Hand-over after the visit to the tomato grower

The grower wants a robot that pollinates tomato flowers: a self-driven cart on the pipe rails between the plant rows, carrying an arm with a soft brush. Bumblebees and hand work miss the plants he crosses for seed. He and two research stations would take ten a year between them.

What it must do
- Bring the brush, held level, to any flower 0.4 to 1.8 m above the rail tops and 0.7 to 0.9 m to either side of the aisle's middle.
- Find each flower itself and touch it within 5 mm.
- Carry 5 kg at the hand, tool included. His other tools fit ISO 9409-1-50-4-M6.
- Take hold of stems and trusses up to 60 mm thick with at least 10 N, and keep hold if power fails.
- Turn the hand a full turn either way with everything on it still connected.
- Go from lowest to highest working height within 40 s.

Where it runs
- 51 mm pipes, 550 mm apart between centres, tops 100 mm above the floor, falling 1 in 100. At least 0.3 m/s.
- UHF position tags lie on the floor between the rails.
- No wider than 700 mm and, arm aside, no longer than 1.4 m. His transfer trolley, which takes it from row to row, carries 200 kg.
- Warm, humid air, with condensate dripping from the roof. No hosing.

Power and safety
- Two hours of work per charge, recharged from 220 V.
- An operator is always present, behind or beside it. A stop button must be in reach from both places, cut the drives within 1 s, and not let the arm fall.
- With no power it must still roll by hand.

Cost
- Parts and shop work: 30,000 euros each. Tools, moulds and patterns together: at most 5,000 euros.

The designer's answer:

**How far the brush has to go**

The brush tip will stand about 0.3 m beyond the last wrist bend, so a flower 0.9 m out puts that bend 0.6 m out. I take arm links of 425 and 392 mm, 0.817 m together. The wrist adds 95 mm up or down.

A fixed column would be simplest. Its best shoulder height is 1.1 m, which leaves 0.7 m to either end of the span. Less the 95 mm, that is 0.605 m up and 0.60 m out, or 0.85 m, and the arm is too short. Longer links would raise the shoulder torque, so the arm goes on a lift.

**Raising the arm from a low deck**

Only 209 mm lies between lift base and deck at the bottom. A telescopic column with two moving stages, each shorter than that, rises less than 418 mm. A single scissor with 680 mm legs would stand at 60 degrees for 510 mm of travel, on a base shrunk to about 340 mm. A two-stage scissor with the same legs works from 7 to 30 degrees and still spans 590 mm at the top.

The shoulder then stands 0.81 to 1.32 m above the rails. The highest, farthest flower needs 0.38 m up and 0.60 m out, or 0.71 m. The lowest needs 0.68 m. Both are inside 0.817 m.

The legs are S355 box tube, 20 × 30 × 2, sawn and reamed, with welded cross tubes between the inner pairs. One screw actuator pushes the upper inner frame. At the bottom the deck rises about 5.5 mm per millimetre of rod, so some 55 kg asks 55 × 9.81 × 5.5 = 3.0 kN. A 6 kN self-locking unit carries that without a brake. Its working stroke of 149 mm at 5 mm/s takes 30 s. Four posts catch the deck just below its lowest height.

**A cart that needs no steering**

Rails steer, so the wheels are keyed to two through axles and one worm gear motor turns the rear one. At 40 rpm the 205 mm treads run at 0.43 m/s. Slope and rolling drag ask about 160 × 9.81 × 0.04 = 63 N; the motor gives 13 / 0.1025 = 127 N. The worm holds the cart on the slope. A lever draws a clutch out for rolling by hand. Discs 260 mm across, outside the treads, keep the wheels on the pipes.

Sideways, 5 kg at 0.94 m pulls 5 × (0.94 − 0.275) = 3.3 kg m over the outer rail. Some 140 kg of cart holds back 140 × 0.275 = 38.5 kg m, and the arm's own weight nearly balances about the rail.

A welded frame would need a jig. At ten a year, slotted aluminium profile, sawn and screwed, costs less to start and lets every unit move. The tag reader hangs low from the nose, over a window in its plate.

**Whole turns without winding up a cable**

A bought arm would save most of the drawings. But the camera's cable would run outside it, and an outside cable winds up in a full turn. I build the joints round hollow shafts instead. Power, bus, a run signal and one twisted pair for the camera cross every joint on its axis, tied on both sides. The arm's outside leads each stay on one link.

There are two joint sizes, three of each.

- Large: at full stretch, 5 kg at the tool face asks 5 × 9.81 × 0.94 = 46 N m and the links about 59 more, an estimate. That is 105 N m against the gear's average limit of 108. The motor turns 30 × 101 = 3,030 rpm at 180 degrees per second; it is good for 3,100.
- Small: 5 kg centred 0.1 m beyond the tool face asks up to 5 × 9.81 × 0.21 = 10 N m of wrist 1, and the parts beyond it nearly 1 more. The gear bears 11 on average and 28 at peak.

A friction brake holds at any angle but takes more room. A solenoid pin that drops into a six-toothed star on the rotor is small, and catches within 60 / 101 = 0.6 degrees, or 10 mm at the hand; with elbow and wrist 1, 16 mm. So that a hard stop doesn't break the gear, the star slips between bronze washers, in the large joints at 143 N m. That is above the 115 I allow for the load in motion and below the gear's peak of 157. Oiled friction can scatter beyond that band, so each clutch, large or small, is slip-tested on the bench before its joint is closed, and is changed unless it slips between its own joint's load and gear peak.

**Castings and prints chosen for the tooling limit**

Ten robots need 70 arm castings a year in four shapes. Die-casting tools would use up the 5,000 euros, and milling from solid wastes most of each block. Sand casting in A356 needs only patterns, and the seats are bored afterwards. Joint lids, clips, camera brackets and the router's hood are printed in PA12, with no mould. The arm's tubes, flanges and foot are turned from 6061. Plates are laser cut, then drilled or milled where needed.

**A hand that brushes and grips**

The brush sits in a holder screwed to one finger, so the gripper stays usable. Two separately driven fingers would need two motors. One worm between two 20-tooth wheels moves both together, and parallel links keep the pads square.

The motor's 0.25 N m × 20 × 0.4 gives 2 N m, 1 N m per finger. Over 62 mm of link that is 16 N. The worm's lead angle is 4.6 degrees, so the grip stays when power goes. The fingers open to 85 mm, 77 with the brush holder on.

A depth camera beside the gripper guides the last approach. This matters because the lift gives way under the arm.

**Supply and stopping**

A 1,000 Wh power station feeds the arm's 48 V supply, the computer and the charger of a 24 V battery for travel and lift. At 350 W it lasts 2.9 h. Once unscrewed, it slides out under the left rail with 7 mm to spare over its handle.

One stop button is on the rear door of the control box, the other under the right rail. Both lie in both channels. The run signal drops after 0.35 s, and power after 0.5 s. Deck and lift base roof over the mains strip. The main electronics sit in a welded steel box with a foam-sealed, overlapping door and filtered vents.

**Order of assembly and service**

1. Lower frame, axles and travel drive.
2. Middle level, shelves and power station, then upper rails, tower and control box.
3. Lift, its frames welded before their eyes are reamed.
4. Joints, each built and its clutch slip-tested on the bench, then joined from the base outwards, with the loom threaded through as they go on.
5. Lids, gripper and camera, then the router's hood, glued to the control box's roof; the box is shut last.

For service the arm unplugs on the deck and comes off with its foot, by four M8 screws.

**Check against the brief**

- Flower heights and reach: met, 0.71 m needed at the worst corner of 0.817.
- 5 mm at the flower: to be tested. The slender lift is soft in roll; I expect 12 to 20 mm of sag with the arm out sideways, and slow rocking. The camera must correct the sag and the arm must move gently.
- 5 kg: not yet shown. By my sums its centre may lie within 0.1 m of the tool face, or 0.05 m at full stretch, but with hardly any margin and on an estimate of the arm's own weight; its parts have to be weighed. Farther out, between the fingers, the load must be lighter. Will that do for the grower? If not, wrists 1 and 2 and the shoulder need stronger gears, whose weight and cost have to be worked out. The gears' ratings at 2,000 rpm are only 67 and 7.8 N m, so long work at full load shortens their life.
- Tool face: met, four M6 on a 50 mm circle and a 31.5 mm centring bore.
- Grip: met, 77 mm for the 60 asked and 16 N for the 10, self-locking.
- Full turns of the hand: met, 360 degrees either way, with the tool square to wrist 1's axis, unless it is folded back along the forearm. Folded alongside wrist 1 it can't turn fully, as the camera bars would strike the housing; the grower must say if that will do. The loom's life in twist has to be tested.
- Lift time: met, 30 s of the 40 allowed.
- Rails: met, the treads are centred 550 mm apart.
- Speed: met, 0.43 m/s against 0.3.
- Tags: the reader stands about 0.2 m up, within its 0.3 m range; to be tested.
- Width: met, 636 mm of 700 with the arm turned in along the cart; as drawn, its elbow stands out on the right. Length: about 1.2 m over button and cables; to be checked again with the bumpers asked for below.
- Mass: met, about 160 kg by estimate, under the trolley's 200.
- Drips: missed at the 220 V strip and the power station's outlet, which are roofed but open to damp air; elsewhere to be tested. Both need splash-proof cases that take in their plugs; the cases' sizes and the cables' ways out have to be worked out. Router and modem lie on the control box, where drips would fall straight on them, so a printed hood of 210 × 160 mm covers both and their plugs. It stands on four legs, open all round, so that their heat gets out. The gripper's seal is 5.5 mm wide: one of 4 mm would narrow to 0.8 mm beside the coupling's screw recesses, and this one keeps 2.3 mm. Heat in the closed joints and in the vented box has to be worked out.
- Running time: met, 2.9 h for 2, which leaves 30% for the inverter's losses. The power station recharges through its own 220 V inlet.
- Stops: 0.5 s by design of the 1 s allowed, to be timed; the pins' hold on the arm is to be tested. Reach is met from behind, 1.17 m above the floor. On the right the button is only 0.5 m up; ISO 13850 recommends at least 0.6 m, so it must go higher. Reach is missed from the left, which has no button. A third button, also in both channels, has to go on the left, clear of the power station's way out; its cable's route and its socket on the main board have to be worked out. Nothing stops the cart by itself at an obstacle, so it must run under watch. Each end needs a pressure-sensitive bumper that cuts the travel motor at once; their depths have to be worked out from the cart's stopping distance, and keep it within 1.4 m. Arm and scissor can also strike or pinch the operator: safe speeds and guards have to be worked out. None of the changes I ask for is in the model below yet; they, the clutch test and all else left open here hold up its release.
- Rolling by hand: met, the lever frees the axle and some 63 N moves the cart, though there is no push handle.
- Cost: not costed: parts and shop work have to be priced against 30,000 euros, patterns and jigs against 5,000. Profile, sand castings and printed parts serve it.

The overview camera looks out level, 0.54 m above the rails, and sees only the left row; the wrist camera must search the right one. That they find every flower isn't shown: their fields of view have to be worked out and the search tested.

design.py (build123d, millimetres) builds the pieces and their assembly, and ends with product, the parts list, where each made piece names the folder of its shop programs. Its other words: bodies: what moves as one, the first standing still; joins: how the copies of a body hold; joints: a tree, each at 0 in the pose drawn; stops: copies that meet at the end of a range; loops: pins that close a linkage; couples: gears, screws, belts and cables; rolls: how it runs on the floor; order: each copy with the way it comes from, and how far; show: about six seconds of the product at work; along: threaded on before the wire is fixed; yearly: how many are made in a year; spec: the ratings, loads, sizes and flows of such a product; drives: what moves each axis; tools: tool points with their payload; harnesses: wires and cables with their ends, holds and runs, cut to length. Part 1 of 5:

FILE: design.py
"""Greenhouse tomato robot: rail cart, two-stage scissor lift, six-axis arm, gripper with pollen brush."""

import math
from collections import defaultdict, namedtuple
from types import SimpleNamespace

from build123d import *


# ---- Wheels and axles
TREAD_D, TREAD_W, CORE_D = 205, 70, 175
DISC_D, DISC_T, DISC_PCD = 260, 8, 60
GAUGE = 550  # greenhouse pipe rails
OVER_WHEELS = GAUGE + TREAD_W + 2 * DISC_T
AXLE_D, AXLE_Z, ROD_CHAMFER = 20, DISC_D / 2, 0.8
AXLE_L = OVER_WHEELS - 2 * DISC_T
AXLE_YS = (175, 980)  # rear axle
KEY_W, KEY_L, KEY_SUNK = 6, 32, 3.5  # DIN 6885 A
WHEEL_KEY_X = AXLE_L / 2 - TREAD_W / 2
PILLOW_H, PILLOW_BOLTS, PILLOW_FOOT = 33.3, 95, 15  # UCP204
HEAVY_WASHER_T = 4  # DIN 7349
GEARBOX_HOLES = [(x, y) for x in (-22, 22) for y in (-35, 35)]
RELEASE_L = 75  # the gear motor's freewheel lever

# ---- Frame of slotted profile, slot 8
BAR, SLOT, LIP, BAR_CORE, KEY_HOLE = 40, 8.2, 3, 6.8, 8
CART_L = 1120
LOWER_W, UPPER_W = 460, 500
LOW_POST, UPPER_POST, TOWER_POST, HANGER_POST, HANGER_BAR = 90, 130, 195, 100, 220
LOWER_Z = AXLE_Z + PILLOW_H  # underside of each level
MID_Z = LOWER_Z + BAR + LOW_POST
UPPER_Z = MID_Z + BAR + UPPER_POST
TOWER_Z = UPPER_Z + BAR + TOWER_POST
LOW_X, UP_X, HANGER_X = (LOWER_W - BAR) / 2, (UPPER_W - BAR) / 2, (HANGER_BAR + BAR) / 2
FRONT_Y, APRON_Y, TOWER_Y, REAR_Y = BAR / 2, 260, 860, CART_L - BAR / 2
POST_YS = (FRONT_Y, TOWER_Y, REAR_Y)
SHELF_BAR_YS = (65, 530)
BAY_Y, BAY = (TOWER_Y + REAR_Y) / 2, REAR_Y - TOWER_Y
SHELF_T, SHELF_W, SHELF_SCREW_X = 5, 330, 150
APRON_SCREW_X, APRON_HOLE_X = 48, 145
GUARD, GUARD_T, GUARD_L, GUARD_Y, GUARD_HOLES = 30, 3, 360, 150, (40, 320)
STATION, STATION_Y = (310, 400, 110), 310  # low enough to slide out under the side rail
BATTERY, BATTERY_AT, BATTERY_FEET = (320, 150, 100), (8, 20), [(x, y) for x in (-112, 112) for y in (-60, 60)]
CORNER_W, CORNER_H, CORNER_SEAT, CORNER_LIP = 30, 45, 20, 12  # the blocks that carry the battery
FUSE_BOARD, FUSE_BOARD_X, FUSE_CARRIER_T = (44, 78), 92, 3
COMPUTER_SHELF, COMPUTER_SHELF_SCREWS = (410, 200), [(x, y) for x in (-190, 190) for y in (-45, 45)]
COMPUTER = (240, 170, 80)
STRIP, STRIP_X = (245, 30, 80), -15
STRIP_SOCKETS, STRIP_SOCKET_Z = [-98 + 40 * k for k in range(5)], 26
STRIP_FEET = [(-80, 0), (80, 0)]
UNIT_FEET = [(x, y) for x in (-90, 90) for y in (-60, 60)]
TAG_READER, READER_Y, READER_SCREW_X, READER_SPACER = (140, 70, 22), 55, 90, 15
READER_FEET, ANTENNA_W = [(-63, 0), (63, 0)], 112
SIDE_CAMERA_Y, SIDE_CAMERA_TURN, SIDE_BRACKET_H = 170, 26, 52
STOP_STATION, FRONT_STOP_Y, STOP_STATION_FEET, STOP_STROKE = (68, 68, 56), 180, [(-24, -24), (24, 24)], 5  # under the right rail

# ---- Scissor lift
PLATE_W, PLATE_L, PLATE_T = 420, 810, 20
WINDOW_W, WINDOW_Y = 280, 285  # open to the rear
BASE_SCREWS = [(x, y) for x in (-190, 190) for y in (20, 405, 795)]
LEG_L, LEG_W, LEG_H, LEG_WALL, LEG_END = 680, 20, 30, 2, 16
LEG_ANGLE = 16.4
PIN_D, BUSH_D, BUSH_FLANGE = 12, 16, 2
INNER_X, OUTER_X = 116, 140.4  # middle of the legs
PIVOT_Y, PIVOT_H = 35, 23
BLOCK_W, BLOCK_L, BLOCK_FOOT, BLOCK_SCREWS = LEG_W + BUSH_FLANGE, 60, 12, 44
SHOULDER_L = 45
ROD_L = 2 * OUTER_X + LEG_W + 0.4
ROD_D = PIN_D - 0.05  # ground: with its zinc, a tie rod runs free in bushes that have closed in their press fits
CROSS_L, CROSS_AT = 2 * INNER_X - LEG_W, (60, LEG_L - 70)
THRUST_AT, THRUST_W, EYE_ALONG, EYE_ABOVE, EYE_W, LUG_T, LUG_R = 30, 40, 100, 48, 32, 6, 14
GEAR_CASE_W, GEAR_CASE_YS, GEAR_CASE_ZS = 48, (26, 76), (-62, 41)
ANCHOR_Y, ACTUATOR_SHUT, ACTUATOR_STROKE, RAM_D, ACTUATOR_TUBE = 735, 625, 150, 25, 34
ANCHOR_BAR_W, ANCHOR_BAR_L, ANCHOR_SCREWS = 320, 60, [(x, y) for x in (-150, 150) for y in (765, 795)]
ROLLER_D, TRACK_L, TRACK_Y, TRACK_W, TRACK_SLOT, TRACK_SCREWS = 36, 130, 670, 44, 31, 90
REST_X, REST_YS, REST_W, REST_L, REST_POST, REST_STOP = 174, (70, 760), 20, 40, 120, 50
REST_FOOT_W, REST_FOOT_H = 25, 30
BASE_Z = UPPER_Z + BAR + PLATE_T
STAGE = LEG_L * math.sin(math.radians(LEG_ANGLE))
DECK_Z = BASE_Z + 2 * PIVOT_H + 2 * STAGE + PLATE_T
DECK_CLIPS, DECK_CLIP_TURNS = [(20, 520), (-188, 700), (194, 473)], (-15, -65, -15)
ARM_COUPLER_AT, ARM_COUPLER_TURN, ARM_COUPLER_D, ARM_COUPLER_L = (135, 325), 15, 21, 52  # M17 pair behind the arm
INTERFACE, INTERFACE_AT, INTERFACE_FEET = (50, 26, 14), (97, 510), [(0, -19), (0, 19)]
CAMERA_CABLE_D = 4.8
DECK_SCREW = (-192, 45)
ADAPTER, ADAPTER_AT, ADAPTER_LEAD_X = (175, 66, 22), (0, 43), 70
CRADLE_SCREWS, CRADLE_T = [(-82, 72), (82, 72)], 4

# ---- Control box
BOX_W, BOX_D, BOX_H, BOX_X = 475, 272, 423, 20
SHEET, BEND_R, BOX_FLANGE, PANEL_SCREW = 1.5, 1.5, 28, 17
DOOR_FLANGE, DOOR_PLAY, DOOR_GASKET_T, SPACER_D, SPACER_H = 22, 1, 6, 8, 4
DRAINS, DRAIN_D = [(-215, -35), (205, 70)], 5
BOX_Z = TOWER_Z + BAR
BOX_SCREWS = [(x, y) for x in (-190, 190) for y in (-BAY / 2, BAY / 2)]
EARTH_AT = (175, -20)
GLAND_XS, GLAND_Y = (-185, -150, -115, -80, -45, 205, -10), -75
SUPPLY, SUPPLY_AT, SUPPLY_FEET = (124, 225, 41), (80, 0), [(x, y) for x in (-25, 25) for y in (-75, 75)]
MAIN_BOARD, MAIN_BOARD_AT = (170, 110), (-115, 45)
MAIN_BOARD_HOLES = [(x, y) for x in (-80, 0, 80) for y in (-50, 50)]
MAIN_SOCKETS = {"battery": (62, -45), "supply": (-40, 43), "arm": (-62, -39), "stop": (20, 43), "travel": (-28, -39), "lift": (6, -39),
                "controller": (-14, 43), "resistor": (-58, -17), "fan": (64, 43), "front stop": (42, 43)}  # J1 to J10
TRAVEL_NETS, LIFT_NETS = ("T1", "T2", "+3V3", "GND", "TRAVEL_A", "TRAVEL_B"), ("L1", "L2", "+3V3", "GND", "LIFT_WIPER")
STOP_NETS, FRONT_STOP_NETS = ("+12V", "LOOP1", "+12V", "LOOP2"), ("LOOP1", "STOP1", "LOOP2", "STOP2")
FAN_AT, FAN_SCREWS, FAN_HOLE, FILTER_W, FILTER_H = (0, 90), 71.5, 76, 92, 9  # on the sides, from their middle
STOP_AT = (0, 150)  # on the door, from its middle: it faces the operator, who walks behind the cart
ISOLATOR_AT = (110, 150)  # beside it
CONTROLLER_FEET = [(x, y) for x in (-70, 70) for y in (-70, 0)]
ROUTER, ROUTER_AT, ROUTER_FEET, ROUTER_FOOT_H = (96, 80, 27), (-42, -75), [(-36, 0), (36, 0)], 4
MODEM, MODEM_X, MODEM_TIE_XS = (58, 70, 19), -3, (-20, 17)
AERIAL_L, AERIAL_Z, AERIALS = 62, 35, [(-1, 235), (1, 100)]  # side, and the way it is folded
HOOD, HOOD_Y, HOOD_T, HOOD_LIP = (210, 160, 102), 30, 3, 4  # over router, modem and their plugs
HOOD_FEET = [(x, y) for x in (-92, 92) for y in (-65, 65)]

# ---- Arm. A joint's z runs from its output seam to its lid, and its side port points along x.
ARM_Y, SHOULDER_H, UPPER_ARM, FOREARM, WRIST_OFFSET, FLANGE_OFFSET = 155, 89.2, 425, 392.25, 109.15, 82.3
POSE, GRIPPER_TURN = (-74.5, 130, -43, -44, -84, -90), -90
SEAM, SLIDE_RING_T, SEAL_CORD, GASKET_T, GASKET_SET, BOARD_T = 2.3, 1.1, 1.5, 3, 2, 1.6
LID_SLANT, LID_TILT, LID_WALL, LID_LIP, LID_LIP_H = 22, 5, 3, 1, 2.5
LID_ROWS = [(0, 0), (0.3, 0.008), (0.6, 0.03), (0.8, 0.065), (0.92, 0.12), (0.98, 0.19), (1, 0.27)]  # share of height, inset
STAR_T, STAR_TEETH, CLUTCH_WASHER_T, GUIDE_H = 2, 6, 1, 8
MAGNET_H, MAGNET_GAP, CODE_DISC_GAP, TAIL_BUSH_L, WAVE_WASHER_H = 4, 0.6, 3, 6, 1.5  # the gaps are to the board
Clutch = namedtuple("Clutch", "d thick free fitted")  # the disc spring under a brake star
Guide = namedtuple("Guide", "thick pin m screw")  # the steel block that takes the blow on a brake pin
LARGE = SimpleNamespace(
    name="Large", d=118, port_z=66, port_x=70, rim_z=103, top_z=128.5, room=108, pillar_r=49, pillar_angles=(45, 135, 225, 315),
    socket=106, socket_l=10, band=10, m=4, screws=8, radial_l=12, radial_z=4.8,
    # size 25 strain wave unit
    spline=85, teeth=64, spline_z=5, ring_z=17, brim_z=36, seat_z=39, race=90, gear=110, output_pcd=77, gear_pcd=102, screw_l=30,
    # frameless motor, shaft and bearings 6805
    stator=85, air=63, rotor=51, stack_z=45.5, stack=16, winding=5.5, stator_rim=2.2, wall_z=69, floor_z=78,
    bearing=(25, 37, 7), inner_ring=28.8, cam_seat=28, tail=22, shaft_bore=18.5, tube=18, tube_bore=14,
    # brake, encoders and board
    clutch=Clutch(34.6, 0.7, 1.7, 1.1), groove=21, circlip=1.2, flats=20.6,  # 450 N on two keyed washers of oiled bronze slips at 143 N m at the joint: the load asks 115, the gear bears 157
    star_z=81.5, star=46, guide=Guide(6, 5, 3, "Button screw M3x16"), solenoid=(20, 12, 10), solenoid_r=29.5, brake_angle=180, brake_lead=205,
    code_disc=44, code_r=19, magnet=28, lead_r=37, lead_hole=12, motor_lead=250,
    board_z=93, board=106, board_hole=19, upper_pillar=20, sockets=((0, 30), (26, 0), (11, -39)), brake_socket_r=37, pegs=[(29.7, -3.75), (29.7, 3.75)],
    bundle=4, tie_z=113)
SMALL = SimpleNamespace(
    name="Small", d=76, port_z=47, port_x=47.65, rim_z=73, top_z=99, room=68, pillar_r=28, pillar_angles=(60, 180, 300),
    socket=66, socket_l=8, band=8, m=3, screws=6, radial_l=10, radial_z=3.7,
    # size 14 strain wave unit
    spline=50, teeth=36, spline_z=4, ring_z=11, brim_z=23, seat_z=25.5, race=53, gear=70, output_pcd=44, gear_pcd=63, screw_l=20,
    # frameless motor, shaft and bearings 6802
    stator=50, air=35, rotor=26, stack_z=31.5, stack=8, winding=4, stator_rim=1.6, wall_z=47, floor_z=54,
    bearing=(15, 24, 5), inner_ring=17.9, cam_seat=17, tail=13, shaft_bore=10.5, tube=10, tube_bore=7,
    # brake, encoders and board
    clutch=Clutch(19, 0.35, 0.85, 0.5), groove=12.4, circlip=1, flats=12.2,
    star_z=57.5, star=27, guide=Guide(4, 3, 2, "Cap screw M2x12"), solenoid=(15, 10, 9), solenoid_r=18, brake_angle=120, brake_lead=153,
    code_disc=26, code_r=11, magnet=16, lead_r=21, lead_hole=6, motor_lead=228,
    board_z=69, board=65, board_hole=11, upper_pillar=15, sockets=((0, 18), (18.5, 0), (2, -24)), brake_socket_r=19, pegs=[],
    bundle=3, tie_z=83)
UPPER_TUBE = SimpleNamespace(d=86, bore=78, seat=79, neck=90, start=80, lap=18, way=62, collar=8, joint=LARGE, span=UPPER_ARM)
FORE_TUBE = SimpleNamespace(d=73, bore=65, seat=66, neck=78, start=60, lap=16, way=50, collar=4, joint=SMALL, span=FOREARM)
TUBE_SCREWS, HEAD_SUNK, SOCKET_PLAY = 8, 0.2, 0.12
FOREARM_Z = WRIST_OFFSET - SMALL.port_z - SMALL.port_x - LARGE.port_x  # from the elbow's seam
FOOT_D, FOOT_T, FOOT_PCD, FOOT_H, FOOT_DOWEL_R = 149, 12.5, 132, SHOULDER_H - LARGE.port_z, 66
TOOL_L = FLANGE_OFFSET - SMALL.port_z
TOOL_FACE, TOOL_PCD, TOOL_PILOT, TOOL_RECESS = 63, 50, 31.5, 6  # ISO 9409-1-50-4-M6
BUS_NETS = ("+48V", "+48V", "GND", "GND", "A", "B", "RUN")  # from board to board through the arm
WRIST_FEED_AT = (-24.5, 0)  # J5 of a large drive board
TOOL_SOCKET_Z = -17
TOOL_FLOOR_Z, TOOL_BOARD_D, TOOL_BOARD_SCREWS, TOOL_SPACER = 13.5 - TOOL_L, 52, [(0, -22), (0, 22)], 1
TOOL_TIE_X, TOOL_TIE_SPAN = 5, 6  # two slots in the tool board take the tie round the bus
TOOL_WELL_D, TOOL_WEB = 37, 3  # room under the board, and the wall that shuts it off from the recess
UPPER_STRAP, UPPER_TIE, FORE_STRAP, STRAP_W = 175, 135, 230, 38
FORE_SOCKETS, TOOL_DATA_ANGLE, FOOT_DATA_ANGLE, CAMERA_LEAD_D = ((275, -90), (100, -130)), 40, 22, 4  # the camera line's sockets

# ---- Gripper and wrist camera. z runs out from the flange, and the fingers open along y.
COUPLING_D, COUPLING_T, COUPLING_PCD, COUPLING_SUNK = 75, 14, 62, 6
POCKET, POCKET_R, PALM_SEAL_W, GROMMET_HOLE = (40, 54), 10, 5.5, 7  # the seal keeps 2.3 beside the coupling's screw recesses
PALM, PALM_Z, PALM_RS = 78, 44, (13, 26)  # corners at the flat bar, and opposite
LINK_W, CRANK_W, FINGER_W, PLATE_LINK_T, EYE_R, KNUCKLE_PIN = 26, 12, 18, 4, 5, 4
KNUCKLE_BLOCK = [(31, 136), (58, 95), (52, 85), (38, 85), (19, 124), (19, 136)]  # from the top of its back, round by the knee
OUTER_PIVOT, INNER_PIVOT, LINK = (30, 69), (13, 73), (-6, 62)
OUTER_TIP = (OUTER_PIVOT[0] + LINK[0], OUTER_PIVOT[1] + LINK[1])
INNER_TIP = (INNER_PIVOT[0] + LINK[0], INNER_PIVOT[1] + LINK[1])
PAD_Y, PAD_T, PAD_Z, FINGER_Z, BRUSH_Z, FINGER_OPEN = 4, 7, 146, 178, 217, 37
BRUSH_SCREW_ZS, BRUSH_SCREW_SUNK = (156, 168), 3.2
CHEEK_X, CHEEK_Y, CHEEK_Z, CHEEK_GAP, EAR_X, EAR_Y, EAR_Z, EAR_GAP = 20, 20, 91, 27, 12.5, 36, 75, 12.4
KNUCKLE_L, KNUCKLE_BUSH, GEAR_ROOM, GEAR_ROOM_R = 38, 6, 46, 3.5
JOURNAL_D = KNUCKLE_PIN - 0.02  # 4 f7, for sintered bushes that close to H7 in their press fits
GRIP_MOTOR_D, GRIP_MOTOR_Z, GRIP_MOTOR_SCREW, GRIP_PILOT, GRIP_SHAFT, GRIP_FLAT = 25, 60, 8.5, 7, 4, 1.5
MODULE, WORM_TEETH, WHEEL_W, WHEEL_HUB, WORM_L, THRUST_BEARING = 0.8, 20, 5, 9, 12, (4, 9, 4)
BRIDGE_W, BRIDGE_H = 12, 8
CAMERA_BAR_X, CAMERA_BAR_Z, CAMERA_BAR_W, CAMERA_BAR_T = (-167, 38), 32, 30, 5
PALM_SCREW_XS = (-20, 20)
MOUNT_BAR_X, MOUNT_BAR_SCREW_XS, MOUNT_SCREW_XS = (-116, 16), (-8, 8), (-60, -105)
CAMERA_AT, CAMERA_TILT, CAMERA_W, CAMERA_H = (-52, 0, 66), 25, 42, 16
HORN_X, HORN_Z, HORN_T = -112, 96, 10
COUPLER_AT, COUPLER_DROOP, COUPLER_D, COUPLER_L, LEAD_PLUG_D, LEAD_PLUG_L = (-63, 10, -8), 18, 20, 42, 15, 28

PITCH = {2: 0.4, 3: 0.5, 4: 0.7, 5: 0.8, 6: 1, 8: 1.25, 10: 1.5}
TAP_DRILL = {2: 1.6, 3: 2.5, 4: 3.3, 5: 4.2, 6: 5, 8: 6.8}
CLEAR = {2: 2.4, 3: 3.4, 4: 4.5, 5: 5.5, 6: 6.6, 8: 9}
CAP_HEAD = {2: 3.8, 3: 5.5, 4: 7, 5: 8.5, 6: 10, 8: 13}
BUTTON_HEAD = {3: 5.7, 4: 7.6, 5: 9.5, 6: 10.5, 8: 14}
CUT = Mode.SUBTRACT
ALONG_X, ALONG_Y, FLIP = Rot(0, 90, 0), Rot(-90, 0, 0), Rot(180, 0, 0)
AGAINST_X, AGAINST_Y = Rot(0, -90, 0), Rot(90, 0, 0)
ON_BASE = (Align.CENTER, Align.CENTER, Align.MIN)
HERE = Location()


# ======== Features

# Like holes. Each place lies on the face, with z pointing out. thread: tapped depth; sunk: counterbore (d, depth); cone: countersink.
Holes = namedtuple("Holes", "places d depth thread sunk cone reamed", defaults=(0, None, 0, False))


# A dowel's slot, 1 longer than wide along its place's x: it clocks a piece that a pilot or another dowel centres.
Slot = namedtuple("Slot", "at wide depth")


def slot_sketch(slot):
    with BuildSketch(slot.at, mode=Mode.PRIVATE) as outline:
        SlotOverall(slot.wide + 1, slot.wide)
    return outline.sketch


def tapped(places, m, thread, depth=None):
    return Holes(places, m, depth or thread + 3 * PITCH[m], thread)


def drill(*patterns):
    for h in patterns:
        r = (TAP_DRILL[h.d] if h.thread else h.d) / 2
        mouth = [(h.d / 2, 0)]
        if h.sunk:
            mouth = [(h.sunk[0] / 2, 0), (h.sunk[0] / 2, -h.sunk[1]), (h.d / 2, -h.sunk[1])]
        if h.cone:
            mouth = [(h.cone / 2 + 0.3, 0.3), (h.d / 2, (h.d - h.cone) / 2)]
        thread = [(h.d / 2, -h.thread), (r, -h.thread)] if h.thread else []
        tool = Solid.revolve(half_section([(0, mouth[0][1]), *mouth, *thread, (r, -h.depth), (0, -h.depth - 0.6 * r)]), 360, Axis.Z)
        with Locations(*h.places):
            add(tool, mode=CUT)


def half_section(points):
    return Face(Wire.make_polygon([(r, 0, z) for r, z in points]))


def turn(outside, inside=None, mode=Mode.ADD):
    """A revolve about z, from outlines of (diameter, z) that both run upward."""
    inside = inside or [(0, outside[0][1]), (0, outside[-1][1])]
    revolve(half_section([(d / 2, z) for d, z in [*outside, *reversed(inside)]]), Axis.Z, mode=mode)


def stepped(start, *steps, edge=0.5, bore=False):
    """An outline of (diameter, z) from steps (diameter, up to z), with a lead-in on each open edge."""
    way, points = (1 if bore else -1), []
    for k, (d, z) in enumerate(steps):
        rises = [way * (steps[n][0] - d) / 2 if 0 <= n < len(steps) else 9 for n in (k - 1, k + 1)]
        low, high = (edge if rise >= 3 * edge else 0 for rise in rises)
        points += [(d + 2 * way * low, start), (d, start + low)] if low else [(d, start)]
        points += [(d, z - high), (d + 2 * way * high, z)] if high else [(d, z)]
        start = z
    return points


def rod(d, z0, z1, *places, mode=Mode.ADD):
    with Locations(*[at * Pos(0, 0, z0) for at in places or [HERE]]):
        Cylinder(d / 2, z1 - z0, align=ON_BASE, mode=mode)


def block(w, l, z0, z1, *places, r=0, mode=Mode.ADD):
    with BuildSketch(Plane.XY, mode=Mode.PRIVATE) as outline:
        RectangleRounded(w, l, r) if r else Rectangle(w, l)
    extrude([(at * Pos(0, 0, z0) * outline.sketch).face() for at in places or [HERE]], z1 - z0, mode=mode)


# The sockets of bought units. Each place lies in the mouth, with z pointing out
Socket = namedtuple("Socket", "kind at")
MOUTHS = {"XT60": (16, 8.6, 8), "USB-A": (13, 5.5, 12), "USB-C": (9, 3.2, 6.5), "barrel": (6, 6, 9.5), "RJ45": (11.9, 6.9, 13), "pluggable 3.81 4": (16, 8, 8)}
SOCKETS = {
    "Battery": {"load": Socket("XT60", Pos(-BATTERY[0] / 2, -20, 25) * AGAINST_X), "charge": Socket("XT60", Pos(BATTERY[0] / 2, -20, 25) * ALONG_X)},
    "Computer": {"side": Socket("USB-A", Pos(-120, -30, 20) * AGAINST_X), "wrist": Socket("USB-A", Pos(-120, 50, 45) * AGAINST_X),
                 "arm": Socket("RJ45", Pos(-120, 10, 45) * AGAINST_X), "power": Socket("barrel", Pos(120, -40, 30) * ALONG_X),
                 "router": Socket("RJ45", Pos(120, 30, 40) * ALONG_X)},
    "Router": {"power": Socket("barrel", Pos(-32, ROUTER[1] / 2, 15) * ALONG_Y), "net": Socket("RJ45", Pos(0, ROUTER[1] / 2, 15) * ALONG_Y),
               "modem": Socket("USB-C", Pos(30, ROUTER[1] / 2, 15) * ALONG_Y)},
    "Modem": {"usb": Socket("USB-C", Pos(-MODEM[0] / 2, 22, 11) * AGAINST_X * Rot(0, 0, 90))},
    "Arm controller": {"net": Socket("RJ45", Pos(-70, -50, 22) * AGAINST_Y), "bus": Socket("pluggable 3.81 4", Pos(50, -50, 22) * AGAINST_Y)},
    "Side camera": {"usb": Socket("USB-C", Pos(-2, 45, 12.5) * ALONG_Y)},
}


def sockets(piece):
    for kind, at in SOCKETS.get(piece, {}).values():
        wide, high, deep = MOUTHS[kind]
        block(wide, high, -deep, 0, at, r=2.9 if wide == high else 1, mode=CUT)
        if kind == "XT60":
            rod(3.5, -deep, -0.5, at * Pos(-3.6, 0), at * Pos(3.6, 0))


def circle_of(count, pcd, z, start=0, facing=HERE):
    return [Rot(0, 0, start + 360 * k / count) * Pos(pcd / 2, 0, z) * facing for k in range(count)]


def spots(points, z=0, facing=HERE):
    return [Pos(x, y, z) * facing for x, y in points]


def polar(r, angle, z=0):
    return (r * math.cos(math.radians(angle)), r * math.sin(math.radians(angle)), z)


def plain_ring(outer, inner, z0, z1):
    with BuildPart() as ring:
        turn([(outer, z0), (outer, z1)], [(inner, z0), (inner, z1)])
    return ring.part


def flat_plate(w, l, t, holes, r=5, at=HERE):
    """A rectangle of sheet with through holes {diameter: points}."""
    with BuildPart() as plate:
        block(w, l, 0, t, at, r=r)
        for d, points in holes.items():
            rod(d, 0, t, *spots(points), mode=CUT)
    return plate.part


# ======== Standard parts


def hex_socket(across, top, depth):
    with BuildSketch(Plane.XY.offset(top), mode=Mode.PRIVATE) as socket:
        RegularPolygon(across / 2, 6, major_radius=False)
    extrude(socket.sketch, -depth, mode=CUT)


def make_cap_screw(m, length):
    head = CAP_HEAD[m]
    with BuildPart() as screw:
        turn([(0.8 * m, -length), (m, 0.1 * m - length), (m, 0), (head, 0), (head, 0.9 * m), (head - 0.18 * m, m)])
        hex_socket(0.78 * m, m, 0.55 * m)
    return screw.part


def make_button_screw(m, length):
    r, high = BUTTON_HEAD[m] / 2, 0.55 * m
    with BuildPart() as screw:
        with BuildSketch(Plane.XZ):
            with BuildLine():
                Polyline((0.42 * r, high), (0, high), (0, -length), (0.4 * m, -length), (m / 2, 0.1 * m - length), (m / 2, 0), (r, 0), (r, 0.15 * high))
                ThreePointArc((r, 0.15 * high), (0.76 * r, 0.68 * high), (0.42 * r, high))
            make_face()
        revolve()
        hex_socket(0.6 * m, high, 0.35 * m)
    return screw.part


def make_sunk_screw(m, length):
    with BuildPart() as screw:
        turn([(0.8 * m, -length), (m, 0.1 * m - length), (m, -0.62 * m), (2.24 * m, 0)])
        hex_socket(0.62 * m, 0, 0.44 * m)
    return screw.part


def make_grub_screw():
    with BuildPart() as screw:
        turn([(4, -6), (6, -5), (6, 0)])
        hex_socket(3, 0, 3)
    return screw.part


def make_shoulder_screw():
    with BuildPart() as screw:
        turn(stepped(-SHOULDER_L - 16, (10, -SHOULDER_L), (PIN_D - 0.04, 0), (18, 9), edge=0.3))
        hex_socket(6, 9, 5)
    return screw.part


def make_lock_nut():
    with BuildPart() as nut:
        with BuildSketch():
            RegularPolygon(8, 6, major_radius=False)
        extrude(amount=11.4)
        turn([(15.8, 0), (19, 1.3), (19, 7.1), (15.8, 8.4), (15, 8.4), (12.8, 11.4)], [(10, 0), (10, 11.4)], Mode.INTERSECT)
    return nut.part


def make_washer():
    return plain_ring(16, 8.4, 0, 1.6)


def make_heavy_washer():
    return plain_ring(21, 8.4, 0, HEAVY_WASHER_T)


def toothed_washer(outer, bore, thick):
    with BuildPart() as washer:
        add(plain_ring(outer, bore, 0, thick))
        block(outer / 4, thick + 0.2, 0, thick, *circle_of(10, outer, 0), mode=CUT)
    return washer.part


def make_lock_washer():
    return toothed_washer(10, 5.3, 0.6)


def make_frame_lock_washer():
    return toothed_washer(15, 8.4, 0.8)


def make_panel_washer():
    return plain_ring(20, 5.3, 0, 1.5)


def make_clinch_nut():
    with BuildPart() as nut:
        turn([(6.4, -0.9), (6.4, 0), (8.7, 0), (8.7, 2)], [(5, -0.9), (5, 2)])
    return nut.part


def make_insert():
    return plain_ring(5, 4, -8, 0)


def make_slot_nut():
    with BuildPart() as nut:
        block(13.5, 22, -6.4, 0)
        chamfer(nut.edges().filter_by(Axis.Y).group_by(Axis.Z)[0], 2.4)
        rod(8, -7, 0, mode=CUT)
    return nut.part


def dowel(d, length):
    with BuildPart() as pin:
        turn(stepped(0, (d, length), edge=0.1 * d))
    return pin.part


def make_foot_dowel():
    return dowel(8, 16)


def make_tool_dowel():
    return dowel(6, 10)


def make_tube_dowel():
    return dowel(4, 8)


def make_finger_pin():
    return dowel(KNUCKLE_PIN, LINK_W)


def pillar(length):
    with BuildPart() as post:
        with BuildSketch():
            RegularPolygon(2.75, 6, major_radius=False)
        extrude(amount=length)
        rod(3, -6, 0)
        rod(3, length - 7, length, mode=CUT)
    return post.part


def make_short_pillar():
    return pillar(15)


def make_long_pillar():
    return pillar(20)


def make_parallel_key():
    with BuildPart() as key:
        with BuildSketch():
            SlotOverall(KEY_L, KEY_W)
        extrude(amount=KEY_W)
    return key.part


# ======== Arm: skin and housings


def port(j):
    return Pos(j.port_x, 0, j.port_z) * ALONG_X


def rim_plane(j, lift=0):
    return Plane(Pos(0, 0, j.rim_z) * Rot(0, -LID_SLANT, 0)).offset(lift)


def port_blend(j, d, end):
    """The side port: it flows out of the barrel and is round, d across, at x = end."""
    big, r = j.d / 2 - 0.5, d / 2
    wrap, high = (math.radians(86), r + 2.5) if d == j.d else (math.radians(74), big - 1)

    def ring(t, shrink=1.0):
        points = []
        for k in range(24):
            s, c = math.sin(k * math.pi / 12), -math.cos(k * math.pi / 12)
            root = Vector(big * math.cos(wrap * s), big * math.sin(wrap * s), high * c)
            crease = Vector(math.sqrt((j.d / 2) ** 2 - (r * s) ** 2 + (0.3 * r * s * s) ** 2), r * s, r * c)
            p = root * (1 - t) ** 2 + crease * 2 * t * (1 - t) + Vector(end, r * s, r * c) * t * t
            points.append(Vector(p.X if shrink == 1 else -8, p.Y * shrink, j.port_z + p.Z * shrink))
        return Wire([Edge.make_spline(points, periodic=True, parameters=list(range(25)))])

    buried, rings = ring(0, 0.6), [ring(k / 4) for k in range(5)]
    faces = [Face(buried), *Shell.make_loft([buried, rings[0]], True).faces(), *Shell.make_loft(rings).faces(), Face(rings[-1])]
    return Solid(Shell(faces)).fix()


def housing_skin(j, tube=None, stock=0):
    """Barrel and port, up to the slanted rim."""
    with BuildPart() as skin:
        rod(j.d, SEAM, j.top_z + 10, Rot(0, 0, 180))
        add(port_blend(j, tube.neck, tube.start) if tube else port_blend(j, j.d, j.port_x - j.band))
        split(bisect_by=rim_plane(j, stock), keep=Keep.BOTTOM)
    return skin.part


def port_way(j, tube=None, beyond=0):
    """The cored passage from the port, past the motor's sleeve, to the room under the lid"""
    end = tube.start + tube.lap if tube else j.port_x
    with BuildPart() as way:
        rod(tube.way if tube else j.socket - 8, 0.28 * j.d, end + beyond, Pos(0, 0, j.port_z) * ALONG_X)
        ledge = j.ring_z + j.screw_l + 7
        turn([(j.d - 1.5, 0), (j.d - 1.5, ledge), (j.stator + 9, ledge + 2), (j.stator + 9, j.floor_z + 3)], mode=CUT)
        rod(10, 0, j.floor_z + 3, *pillar_places(j, 0), mode=CUT)
    return way.part


def socket_holes(j, at=HERE):
    """The ring of radial screws in a socket whose mouth is at z = 0."""
    places = [at * p for p in circle_of(j.screws, j.d - 2, -j.radial_z, 180 / j.screws, ALONG_X)]
    return Holes(places, j.m + 0.2, (j.d - j.socket) / 2, cone=2.24 * j.m + 2 * HEAD_SUNK + 0.04)


def spigot_holes(tube, at):
    return tapped([at * p for p in circle_of(TUBE_SCREWS, tube.seat, tube.lap / 2, 22.5, ALONG_X)], 4, 10.5)


def solenoid_screws(j):
    length, wide, _ = j.solenoid
    return [Rot(0, 0, j.brake_angle) * Pos(j.solenoid_r + length / 4, y, j.floor_z) for y in (-wide / 2 - 2.5, wide / 2 + 2.5)]


def guide_place(j):
    return Rot(0, 0, j.brake_angle) * Pos(j.solenoid_r - j.guide.thick / 2, 0, j.floor_z)


def guide_screws(j, z=0):
    reach = j.guide.pin + j.guide.m
    return spots([(0, -reach), (0, reach)], z)


def pillar_places(j, z):
    return [Pos(polar(j.pillar_r, a, z)) for a in j.pillar_angles]


def gear_holes(j):
    return tapped(circle_of(j.screws, j.gear_pcd, j.seat_z, 180 / j.screws, FLIP), j.m, j.ring_z + j.screw_l + 2.2 - j.seat_z)


def floor_holes(j):
    thick = j.floor_z - j.wall_z
    return [tapped(pillar_places(j, j.floor_z), 3, 7), tapped(solenoid_screws(j), 2, 4.2, 5.2),
            tapped([guide_place(j) * at for at in guide_screws(j)], j.guide.m, thick + 1),
            Holes([Pos(polar(j.lead_r, j.motor_lead, j.floor_z))], j.lead_hole, thick + 0.5)]


def housing_bores(j):
    """Gear unit, stator, end winding, rotor bearing and shaft: (diameter, up to z)"""
    return [(j.gear + 0.03, j.seat_z), (j.stator + 0.06, j.stack_z + j.stack), (j.stator - 2 * j.stator_rim + 1.6, j.wall_z),
            (j.bearing[1] + 0.01, j.wall_z + j.bearing[2]), (j.bearing[1] - 4, j.floor_z)]


def housing(j, tube=None):
    with BuildPart() as case:
        add(housing_skin(j, tube))
        if tube:
            neck = Pos(tube.start, 0, j.port_z) * ALONG_X
            rod(tube.seat - 0.04, -1, tube.lap, neck)
            chamfer(case.edges().sort_by(Axis.X)[-1], 0.4)
        else:
            rod(j.d - 2, -j.band - 0.3, 0, port(j))
            rod(j.socket, -j.socket_l, 0, port(j), mode=CUT)
        add(port_way(j, tube), mode=CUT)
        turn(stepped(0, *housing_bores(j), (j.room, j.top_z + 10), edge=0), mode=CUT)
        drill(gear_holes(j), *floor_holes(j), spigot_holes(tube, neck) if tube else socket_holes(j, port(j)))
    return case.part


def make_large_housing():
    return housing(LARGE)


def make_shoulder_housing():
    return housing(LARGE, UPPER_TUBE)


def make_small_housing():
    return housing(SMALL)


def lid_body(j, wall=0):
    """The lid's crown, lofted from the slanted rim to the nearly square top; with wall, the room in it."""
    low = j.rim_z + GASKET_SET / math.cos(math.radians(LID_SLANT)) - wall / 2
    sections = []
    for share, inset in LID_ROWS:
        slope = (1 - share) * math.tan(math.radians(LID_SLANT)) + share * math.tan(math.radians(LID_TILT))
        r = j.d / 2 * (1 - inset) - (wall * (1 - 2 * inset) if wall else LID_LIP * (1 - share))
        at = Pos(0, 0, low + share * (j.top_z - 0.8 * wall - low)) * Rot(0, -math.degrees(math.atan(slope)), 0)
        sections.append(Wire([Edge.make_ellipse(r * math.hypot(1, slope), r, Plane(at))]))
    return Solid.make_loft(sections)


def lid_seat(j):
    return j.board_z + BOARD_T + j.upper_pillar


def make_lid(j):
    with BuildPart() as room:
        add(lid_body(j, LID_WALL))
        rod(9, 0, 40, *pillar_places(j, lid_seat(j)), mode=CUT)
    with BuildPart() as lid:
        add(lid_body(j))
        with BuildSketch(rim_plane(j, GASKET_SET)):
            Ellipse(j.d / 2 / math.cos(math.radians(LID_SLANT)), j.d / 2)
        extrude(amount=LID_LIP_H, dir=(0, 0, 1))
        add(room.part, mode=CUT)
        for at in pillar_places(j, lid_seat(j)):  # on the high side, the screws' bosses reach down past the rim
            rim = j.rim_z + GASKET_T + (at.position.X + 4.5) * math.tan(math.radians(LID_SLANT))
            if rim > lid_seat(j):
                rod(8.6, 0, rim - lid_seat(j), at)
        rod(CLEAR[3], 0, 3, *pillar_places(j, lid_seat(j)), mode=CUT)
        rod(6.2, 3, 40, *pillar_places(j, lid_seat(j)), mode=CUT)
    return lid.part


def make_gasket(j):
    stretch = 1 / math.cos(math.radians(LID_SLANT))
    with BuildPart() as gasket:
        with BuildSketch():
            Ellipse((j.d / 2 - 0.4) * stretch, j.d / 2 - 0.4)
            Ellipse(j.room / 2 * stretch, j.room / 2, mode=CUT)
        extrude(amount=GASKET_T)
    return gasket.part


def slide_ring_outline(j):
    """Its flange runs on the housing's end face, and its hub centres the O-ring."""
    return stepped(0.3, (j.gear, SEAM - SLIDE_RING_T), (j.d - 0.5, SEAM), edge=0), stepped(0.3, (j.socket + 0.4, SEAM), edge=0)


def make_slide_ring(j):
    return turned_piece(slide_ring_outline(j))


def make_seam_seal(j):
    """An O-ring, squeezed by 20%: it shuts the seam and keeps the slide ring pressed on the housing"""
    with BuildPart() as ring:
        Torus((j.gear + SEAL_CORD) / 2, SEAL_CORD / 2)
    return ring.part


def make_band(j):
    """Stretched by 4%, and drawn a few tenths into its seat."""
    return plain_ring(j.d, j.d - 2.8, -j.band, 0)


def elbow_bend(walls=(0,) * 7):
    """The quarter bend from the elbow's seam to the forearm; with walls, the room in it."""
    top, low = Vector(LARGE.d / 2, 0, -LARGE.band), Vector(FORE_TUBE.start, 0, FOREARM_Z + FORE_TUBE.neck / 2)
    sections = []
    for k, wall in enumerate(walls):
        c, s = math.cos(math.radians(15 * k)), math.sin(math.radians(15 * k))
        d = ((abs(c) / LARGE.d) ** 2.1 + (s / FORE_TUBE.neck) ** 2.1) ** (-1 / 2.1)
        centre = top + (low - top) * (k / 6) - Vector(c, 0, s) * (d / 2)
        sections.append(Wire.make_circle(d / 2 - wall, Plane(centre, x_dir=(c, 0, s), z_dir=(s, 0, -c))))
    return Solid.make_loft(sections)


ELBOW_NECK = Pos(FORE_TUBE.start, 0, FOREARM_Z) * ALONG_X
ELBOW_WALLS = (8, 7, 5.5, 5, 6, 9, (FORE_TUBE.neck - FORE_TUBE.way) / 2)


def make_elbow():
    with BuildPart() as elbow:
        add(elbow_bend())
        add(elbow_bend(ELBOW_WALLS), mode=CUT)
        add(plain_ring(LARGE.d - 2, LARGE.socket, -LARGE.band, 0))
        add(ELBOW_NECK * plain_ring(FORE_TUBE.seat - 0.04, FORE_TUBE.way, 0, FORE_TUBE.lap))
        drill(socket_holes(LARGE), spigot_holes(FORE_TUBE, ELBOW_NECK))
    return elbow.part


# ======== Arm: turned pieces. Each outline function gives the outside and the bore.


def turned_piece(outline, holes=(), slot=None):
    with BuildPart() as piece:
        turn(*outline)
        drill(*holes)
        if slot:
            extrude(slot_sketch(slot), -slot.depth, mode=CUT)
    return piece.part


def foot_outline():
    return (stepped(0, (FOOT_D, FOOT_T), (LARGE.d - 2, FOOT_H)),
            stepped(0, (LARGE.socket - 6, FOOT_H - LARGE.socket_l), (LARGE.socket, FOOT_H), bore=True))


FOOT_OUTLET = Pos(FOOT_D / 2, 0, FOOT_T / 2) * ALONG_X
FOOT_DATA_SOCKET = Rot(0, 0, FOOT_DATA_ANGLE) * FOOT_OUTLET
FOOT_DOWELS = circle_of(2, 2 * FOOT_DOWEL_R, 0, 90, FLIP)
FOOT_SLOT = Slot(FOOT_DOWELS[1], 8.02, 8.5)


def foot_holes():
    return [Holes(circle_of(4, FOOT_PCD, FOOT_T, 45), 8.5, FOOT_T + 1),
            Holes(FOOT_DOWELS[:1], 8.02, 9, reamed=True),
            Holes([FOOT_DATA_SOCKET], 8, 27, reamed=True),
            Holes([FOOT_OUTLET], 8, 27), Holes([FOOT_OUTLET], 10, 10), socket_holes(LARGE, Pos(0, 0, FOOT_H))]


def make_foot():
    return turned_piece(foot_outline(), foot_holes(), FOOT_SLOT)


def make_cable_sleeve():
    with BuildPart() as sleeve:
        turn([(10, -10), (10, 0), (12.5, 0), (12.5, 12), (9.5, 34)], [(7.2, -10), (7.2, 34)])
    return sleeve.part


def tube_length(t):
    return t.span - t.joint.port_x - t.collar - t.start


def tube_outline(t):
    length = tube_length(t)
    return (stepped(0, (t.d, length)), stepped(0, (t.seat, t.lap + 1), (t.bore, length - t.lap - 1), (t.seat, length), bore=True))


def tube_dowel_hole(d, z):
    """For the dowel that clocks a tube's bonded end"""
    return Holes([Pos(d / 2, 0, z) * ALONG_X], 3.98, 9, reamed=True)


FORE_SOCKET_PLACES = [Rot(0, 0, 90 + angle) * Pos(FORE_TUBE.d / 2, 0, along - FORE_TUBE.start) * ALONG_X for along, angle in FORE_SOCKETS]


def tube_holes(t):
    holes = [Holes(circle_of(TUBE_SCREWS, t.d, t.lap / 2, 22.5, ALONG_X), 4.2, 5, cone=9.4), tube_dowel_hole(t.d, tube_length(t) - t.lap / 2)]
    return holes + [Holes(FORE_SOCKET_PLACES, 8, 7, reamed=True)] * (t is FORE_TUBE)


def make_upper_tube():
    return turned_piece(tube_outline(UPPER_TUBE), tube_holes(UPPER_TUBE))


def make_forearm_tube():
    return turned_piece(tube_outline(FORE_TUBE), tube_holes(FORE_TUBE))


def tube_end_outline(t):
    """Bonded in the tube; it enters the next joint's port at z = 0."""
    j, low, spigot = t.joint, -t.collar - t.lap, t.joint.socket - SOCKET_PLAY
    outside = [(t.seat - 1.1, low), (t.seat - 0.1, low + 0.5), (t.seat - 0.1, -t.collar), (t.d, -t.collar), (j.d - 2, -2), (j.d - 2, 0),
               (spigot, 0), (spigot, j.socket_l - 0.8), (spigot - 1, j.socket_l - 0.3)]
    return outside, stepped(low, (min(t.seat - 8, j.socket - 14), j.socket_l - 0.3), bore=True)


def radial_threads(j, at=HERE, through=False):
    places = [at * p for p in circle_of(j.screws, j.socket, -j.radial_z, 180 / j.screws, ALONG_X)]
    return tapped(places, j.m, j.radial_l - (1.5 if through else 3))


def tube_end_holes(t):
    return [radial_threads(t.joint, FLIP, t.joint is SMALL), tube_dowel_hole(t.seat, -t.collar - t.lap / 2)]


def make_upper_tube_end():
    return turned_piece(tube_end_outline(UPPER_TUBE), tube_end_holes(UPPER_TUBE))


def make_forearm_tube_end():
    return turned_piece(tube_end_outline(FORE_TUBE), tube_end_holes(FORE_TUBE))


def tool_flange_outline():
    return stepped(-TOOL_L, (TOOL_FACE, 4 - TOOL_L), (SMALL.d - 1, -SMALL.band), (SMALL.d - 2, 0)), None


def tool_flange_bores():
    """The board's room and the tool's recess. The web between them keeps water out of the wrist."""
    j, web = SMALL, TOOL_RECESS - TOOL_L
    room = stepped(web, (TOOL_WELL_D, TOOL_FLOOR_Z), (j.socket - 4, -j.socket_l), (j.socket, 0), bore=True)
    return [(TOOL_WELL_D, web + TOOL_WEB), *room[2:]], [(TOOL_PILOT + 1, -TOOL_L), (TOOL_PILOT, 0.5 - TOOL_L), (TOOL_PILOT, web)]


TOOL_SOCKET = Pos(0.5 - SMALL.d / 2, 0, TOOL_SOCKET_Z) * AGAINST_X
TOOL_DATA_SOCKET = Rot(0, 0, TOOL_DATA_ANGLE) * TOOL_SOCKET


def tool_flange_holes():
    """All that open on the tool's face are blind."""
    return [tapped(circle_of(4, TOOL_PCD, -TOOL_L, 45, FLIP), 6, 9.5, 11),
            Holes(circle_of(1, TOOL_PCD, -TOOL_L, 0, FLIP), 6, 6.5, reamed=True),
            Holes([TOOL_SOCKET, TOOL_DATA_SOCKET], 8, 9, reamed=True), socket_holes(SMALL), tapped(spots(TOOL_BOARD_SCREWS, TOOL_FLOOR_Z), 3, 7)]


def make_tool_flange():
    with BuildPart() as flange:
        turn(*tool_flange_outline())
        for bore in tool_flange_bores():
            turn(bore, mode=CUT)
        drill(*tool_flange_holes())
    return flange.part


def make_tool_socket():
    return turned_piece((stepped(-8, (8.06, 0), (10.5, 2), (8, 4), edge=0.3), None))

def make_tool_board():
    with BuildPart() as board:
        rod(TOOL_BOARD_D, 0, BOARD_T)
        rod(3.2, 0, BOARD_T, *spots(TOOL_BOARD_SCREWS), mode=CUT)
        with BuildSketch():
            with Locations(*[(TOOL_TIE_X, side * TOOL_TIE_SPAN / 2) for side in (-1, 1)]):
                SlotOverall(4, 2.2)
        extrude(amount=BOARD_T, mode=CUT)
    return board.part


def make_tool_spacer():
    return plain_ring(6, 3.2, 0, TOOL_SPACER)


# ======== Arm: inside a joint


def wave_washer_z(j):
    return j.spline_z - j.bearing[2] - WAVE_WASHER_H


def output_outline(j):
    outer = j.bearing[1]
    return (stepped(-j.socket_l, (j.socket - SOCKET_PLAY, j.spline_z + 2)),
            stepped(-j.socket_l, (j.tube + 1, wave_washer_z(j)), (outer + 0.01, j.spline_z),  # the bearing floats
                    (j.spline + 0.03, j.spline_z + 2), bore=True))


def output_holes(j):
    return [Holes(circle_of(j.screws, j.output_pcd, -j.socket_l, 0, FLIP), CLEAR[j.m], j.socket_l + j.spline_z + 0.5, sunk=(2 * j.m, j.m + 0.5)),
            radial_threads(j)]


def make_output_flange(j):
    return turned_piece(output_outline(j), output_holes(j))


def magnet_z(j):
    return j.board_z - MAGNET_GAP - MAGNET_H


def shaft_end(j):
    return magnet_z(j) - 0.4


def wire_tube_outline(j):
    """Pressed into the output flange up to its head, steadied by the tail bush, stepped for the magnet, and flared at both mouths."""
    low, top, bore = -j.socket_l - 1.5, magnet_z(j) + MAGNET_H, j.tube_bore
    outside = stepped(low, (j.tube + 3, -j.socket_l), (j.tube + 1.04, wave_washer_z(j) - 1), edge=0)
    outside += stepped(wave_washer_z(j), (j.tube - 0.1, magnet_z(j)), (j.tube - 1.06, top), edge=0.15)[1:]
    return outside, [(bore + 4, low), (bore + 1.2, low + 1.2), (bore, low + 3.5), (bore, top - 2), (bore + 0.4, top - 0.6), (bore + 1.2, top)]


def make_wire_tube(j):
    return turned_piece(wire_tube_outline(j))


def make_tail_bush(j):
    return turned_piece((stepped(-TAIL_BUSH_L, (j.tube + 1.04, 0), edge=0.15), stepped(-TAIL_BUSH_L, (j.tube + 0.04, 0), edge=0)))


def clutch_z(j):
    return j.star_z - CLUTCH_WASHER_T


def circlip_z(j):
    return j.star_z + STAR_T + CLUTCH_WASHER_T


def shaft_outline(j):
    bore, _, wide = j.bearing
    start, end = j.spline_z - wide, shaft_end(j)
    return (stepped(start, (bore + 0.01, j.spline_z), (j.cam_seat + 0.03, j.ring_z), (j.cam_seat + 3, j.stack_z - 4), (j.rotor + 3, j.stack_z - 2),
                    (j.rotor - 0.04, j.stack_z + j.stack + 2), (j.cam_seat, j.wall_z), (bore + 0.01, clutch_z(j) - j.clutch.fitted),
                    (j.tail - 0.04, end), edge=0.25),
            stepped(start, (j.shaft_bore, end - TAIL_BUSH_L), (j.tube + 1, end), edge=0.25, bore=True))


def circlip_groove(j):
    """DIN 471: (diameter, from z, to z)."""
    return j.groove, circlip_z(j) - 0.1, circlip_z(j) + j.circlip


def flats_z(j):
    """The two flats that drive the clutch washers run from here to the tail's end; under them it stays round, to centre the disc spring."""
    return clutch_z(j) - 0.15


def make_rotor_shaft(j):
    with BuildPart() as shaft:
        turn(*shaft_outline(j))
        add(plain_ring(j.tail + 1, *circlip_groove(j)), mode=CUT)
        block(j.tail, 2, flats_z(j), shaft_end(j), *spots([(0, side * (j.flats / 2 + 1)) for side in (-1, 1)]), mode=CUT)
    return shaft.part


def make_bearing_inner(j):
    bore, _, wide = j.bearing
    return turned_piece((stepped(0, (j.inner_ring, 1.5), (j.inner_ring - 1.2, wide - 1.5), (j.inner_ring, wide), edge=0), stepped(0, (bore, wide), edge=0)))


def make_bearing_outer(j):
    _, outer, wide = j.bearing
    land, balls = j.inner_ring + 0.1, j.inner_ring - 1.16
    return turned_piece((stepped(0, (outer, wide), edge=0.3),
                         stepped(0, (outer - 4, 0.3), (land, 1.51), (balls, wide - 1.51), (land, wide - 0.3), (outer - 4, wide), edge=0)))


def make_wave_washer(j):
    """Three waves behind the front bearing's outer ring: they hold the rotor against the rear bearing's shoulder."""
    outer, thick = j.bearing[1] / 2 - 0.2, 0.1 * j.m
    swing = (WAVE_WASHER_H - thick) / 2 + 0.04

    def rim(r, z):
        return Edge.make_spline([Vector(polar(r, a, z + swing * math.cos(math.radians(3 * a)))) for a in range(0, 360, 10)], periodic=True)

    rims = [rim(r, (WAVE_WASHER_H + side * thick) / 2) for r, side in ((outer, -1), (outer, 1), (outer - 2.5, 1), (outer - 2.5, -1))]
    with BuildPart() as washer:
        add(Solid(Shell([Face.make_surface_from_curves(a, b) for a, b in zip(rims, rims[1:] + rims[:1])])).fix())
    return washer.part


def make_circular_spline(j):
    with BuildPart() as spline:
        turn(stepped(j.spline_z, (j.spline, j.ring_z)), stepped(j.spline_z, (j.teeth, j.ring_z), bore=True))
        rod(CLEAR[j.m], 0, j.ring_z, *circle_of(j.screws, j.output_pcd, 0), mode=CUT)
    return spline.part


def raceway(j, d, z0, z1):
    middle, deep = (j.ring_z + j.brim_z) / 2, j.m - 1.5
    return [(d, z0), (d, middle - deep), (d + 2 * deep, middle), (d, middle + deep), (d, z1)]


def output_ring_holes(j):
    return tapped(circle_of(j.screws, j.output_pcd, j.ring_z, 0, FLIP), j.m, 2.3 * j.m)


def make_output_ring(j):
    with BuildPart() as ring:
        turn(raceway(j, j.race - 0.1, j.ring_z, j.brim_z - 1), stepped(j.ring_z, (j.teeth + 2, j.brim_z - 1), edge=0))
        drill(output_ring_holes(j))
    return ring.part


def make_fixed_ring(j):
    with BuildPart() as ring:
        turn(stepped(j.ring_z + 1, (j.gear, j.brim_z), edge=0.3), raceway(j, j.race, j.ring_z + 1, j.brim_z))
        rod(CLEAR[j.m], 0, j.brim_z, *circle_of(j.screws, j.gear_pcd, 0, 180 / j.screws), mode=CUT)
    return ring.part


def make_flexspline(j):
    cup, low, web = j.teeth - 0.1, j.spline_z + 1, j.seat_z - 0.6
    section = [(cup - 1.2, low), (cup, low), (cup, web), (j.race, web), (j.race, j.brim_z), (j.gear, j.brim_z),
               (j.gear, j.seat_z - 0.4), (j.gear - 0.8, j.seat_z), (cup - 1.2, j.seat_z)]
    with BuildPart() as hat:
        revolve(half_section([(d / 2, z) for d, z in section]), Axis.Z)
        rod(CLEAR[j.m], 0, j.seat_z, *circle_of(j.screws, j.gear_pcd, 0, 180 / j.screws), mode=CUT)
    return hat.part


def make_gear_seal(j):
    """Its lip, 0.9 smaller than the rotor shaft, runs on it and keeps the gear's grease out of the motor."""
    with BuildPart() as seal:
        add(plain_ring(j.teeth - 1.3, j.cam_seat + 2.1, j.brim_z, j.seat_z))
        add(plain_ring(j.teeth - 4, j.cam_seat + 5, j.brim_z, j.seat_z - 1), mode=CUT)
    return seal.part


def make_wave_generator(j):
    with BuildPart() as cam:
        turn(stepped(j.spline_z + 1, (j.teeth - 1.4, j.ring_z)), stepped(j.spline_z + 1, (j.cam_seat, j.ring_z), edge=0.4, bore=True))
        for z in (j.spline_z + 1, j.ring_z - 1):  # between the rings of its flexible bearing
            add(plain_ring(j.teeth - 4, 0.78 * j.teeth, z, z + 1), mode=CUT)
    return cam.part


def make_stator(j):
    with BuildPart() as stack:
        add(plain_ring(j.stator, j.air, j.stack_z, j.stack_z + j.stack))
        block(2.4, 1.2, 0, j.stack, *circle_of(18, j.air, j.stack_z), mode=CUT)
    return stack.part


def make_winding(j):
    with BuildPart() as coils:
        for z in (j.stack_z - j.winding, j.stack_z + j.stack):
            turn(stepped(z, (j.stator - 2 * j.stator_rim, z + j.winding), edge=1), stepped(z, (j.air + 2.6, z + j.winding), edge=1, bore=True))
    return coils.part


def make_rotor(j):
    with BuildPart() as rotor:
        add(plain_ring(j.air - 1.2, j.rotor, j.stack_z - 2, j.stack_z + j.stack + 2))
        block(4, 0.5, -2, j.stack + 2, *circle_of(20, j.air - 1.2, j.stack_z), mode=CUT)  # between the magnets
    return rotor.part


def make_brake_star(j):
    with BuildPart() as star:
        with BuildSketch() as outline:
            Circle(j.star / 2 - 3.5)
            with PolarLocations(j.star / 2 - 3, STAR_TEETH, 30):
                Rectangle(5.6, j.m + 1)
            fillet(outline.vertices(), 0.8)
            Circle(j.tail / 2 + 0.1, mode=CUT)
        extrude(amount=STAR_T)
    return star.part


def make_clutch_spring(j):
    """A disc spring as fitted, drawn a little into the shaft's shoulder and the washer."""
    d, thick, _, fitted = j.clutch
    inner, low, top = j.tail / 2 + 0.2, -fitted - 0.04, 0.04
    with BuildPart() as spring:
        revolve(half_section([(inner, low), (d / 2, top - thick), (d / 2, top), (inner, low + thick)]), Axis.Z)
    return spring.part


def make_clutch_washer(j):
    """Keyed on the shaft's flats, so that only the star slips, and neither spring nor circlip carries torque."""
    with BuildPart() as washer:
        with BuildSketch(mode=Mode.PRIVATE) as bore:
            Circle(j.tail / 2 + 0.1)
            Rectangle(2 * j.tail, j.flats + 0.2, mode=Mode.INTERSECT)
        rod(math.ceil(j.clutch.d), 0, CLUTCH_WASHER_T)
        extrude(bore.sketch, CLUTCH_WASHER_T, mode=CUT)
    return washer.part


def make_circlip(j):
    r, back = j.groove / 2 - 0.02, j.tail / 7.5
    with BuildPart() as clip:
        with BuildSketch():
            with Locations((-back / 4, 0)):
                Circle(r + 0.75 * back)
            with Locations((r + 1.5, 0)):
                RectangleRounded(3.8, 8, 1.2)
                Rectangle(6, 1, mode=CUT)
                with Locations((0.2, -2.2), (0.2, 2.2)):
                    Circle(0.85, mode=CUT)
            Circle(r, mode=CUT)
        extrude(amount=j.circlip)
    return clip.part


def make_code_disc(j):
    """The rotor's encoder is optical, so that the output magnet's is the only field at the board."""
    low, top = circlip_groove(j)[2] + 0.1, j.board_z - CODE_DISC_GAP
    return turned_piece((stepped(low, (j.code_disc, top), edge=0), stepped(low, (j.tail, shaft_end(j) - 0.2), (j.magnet + 2, top), edge=0)))


def make_output_magnet(j):
    """Its chip stands 3 from its rim, in 48 mT along the rim and 115 to 140 mT across it; it needs 40."""
    return plain_ring(j.magnet, j.tube - 1, magnet_z(j), magnet_z(j) + MAGNET_H)


def plunger_place(j):
    return Rot(0, 0, j.brake_angle) * Pos(j.solenoid_r, 0, j.star_z + STAR_T / 2) * AGAINST_X


BRAKE_STROKE = 3


def make_brake_solenoid(j):
    length, wide, high = j.solenoid
    with BuildPart() as coil:
        block(length, wide, 0, high, Rot(0, 0, j.brake_angle) * Pos(j.solenoid_r + length / 2, 0, j.floor_z), r=1)
        block(length / 2, wide + 10, 0, 1.5, Rot(0, 0, j.brake_angle) * Pos(j.solenoid_r + length / 4, 0, j.floor_z), r=1.5)
        rod(CLEAR[2], 0, 2, *solenoid_screws(j), mode=CUT)
        rod(j.guide.pin + 0.3, -2, 0, plunger_place(j), mode=CUT)
        rod(j.guide.pin + 2.2, -10 - BRAKE_STROKE, -2, plunger_place(j), mode=CUT)
    return coil.part


def make_brake_pin(j):
    return turned_piece((stepped(-10 - BRAKE_STROKE, (j.guide.pin + 2, -2 - BRAKE_STROKE), (j.guide.pin - 0.05, j.guide.thick + 0.2), edge=0.3), None))


def guide_length(j):
    return 2 * j.guide.pin + 4 * j.guide.m


def guide_holes(j):
    return [Holes([Pos(j.guide.thick / 2, 0, j.star_z + STAR_T / 2 - j.floor_z) * ALONG_X], j.guide.pin, j.guide.thick + 1, reamed=True),
            Holes(guide_screws(j, GUIDE_H), j.guide.m + 0.1, GUIDE_H + 1)]


def make_brake_guide(j):
    with BuildPart() as guide:
        block(j.guide.thick, guide_length(j), 0, GUIDE_H)
        drill(*guide_holes(j))
    return guide.part


def make_upper_strap():
    return plain_ring(UPPER_TUBE.d + 3, UPPER_TUBE.d, -STRAP_W / 2, STRAP_W / 2)


def make_forearm_strap():
    """A band round the tube, with a loop on its +x side for the camera's lead."""
    r = FORE_TUBE.d / 2
    with BuildPart() as band:
        with BuildSketch():
            Circle(r + 2)
            with Locations((r + 3, 0)):
                Circle(4.2)
                Circle(CAMERA_LEAD_D / 2 + 0.15, mode=CUT)
            Circle(r, mode=CUT)
        extrude(amount=STRAP_W / 2, both=True)
    return band.part


def make_arm_tie():
    return plain_ring(UPPER_TUBE.d + 2, UPPER_TUBE.d, -1.5, 1.5)


def make_buckle():
    with BuildPart() as buckle:
        block(24, 22, 2, 8, Pos(FORE_TUBE.d / 2, 0, 0) * ALONG_X, r=4)
        block(16, 3, 6, 8, *[Pos(FORE_TUBE.d / 2, y, 0) * ALONG_X for y in (-5, 5)], mode=CUT)
    return buckle.part
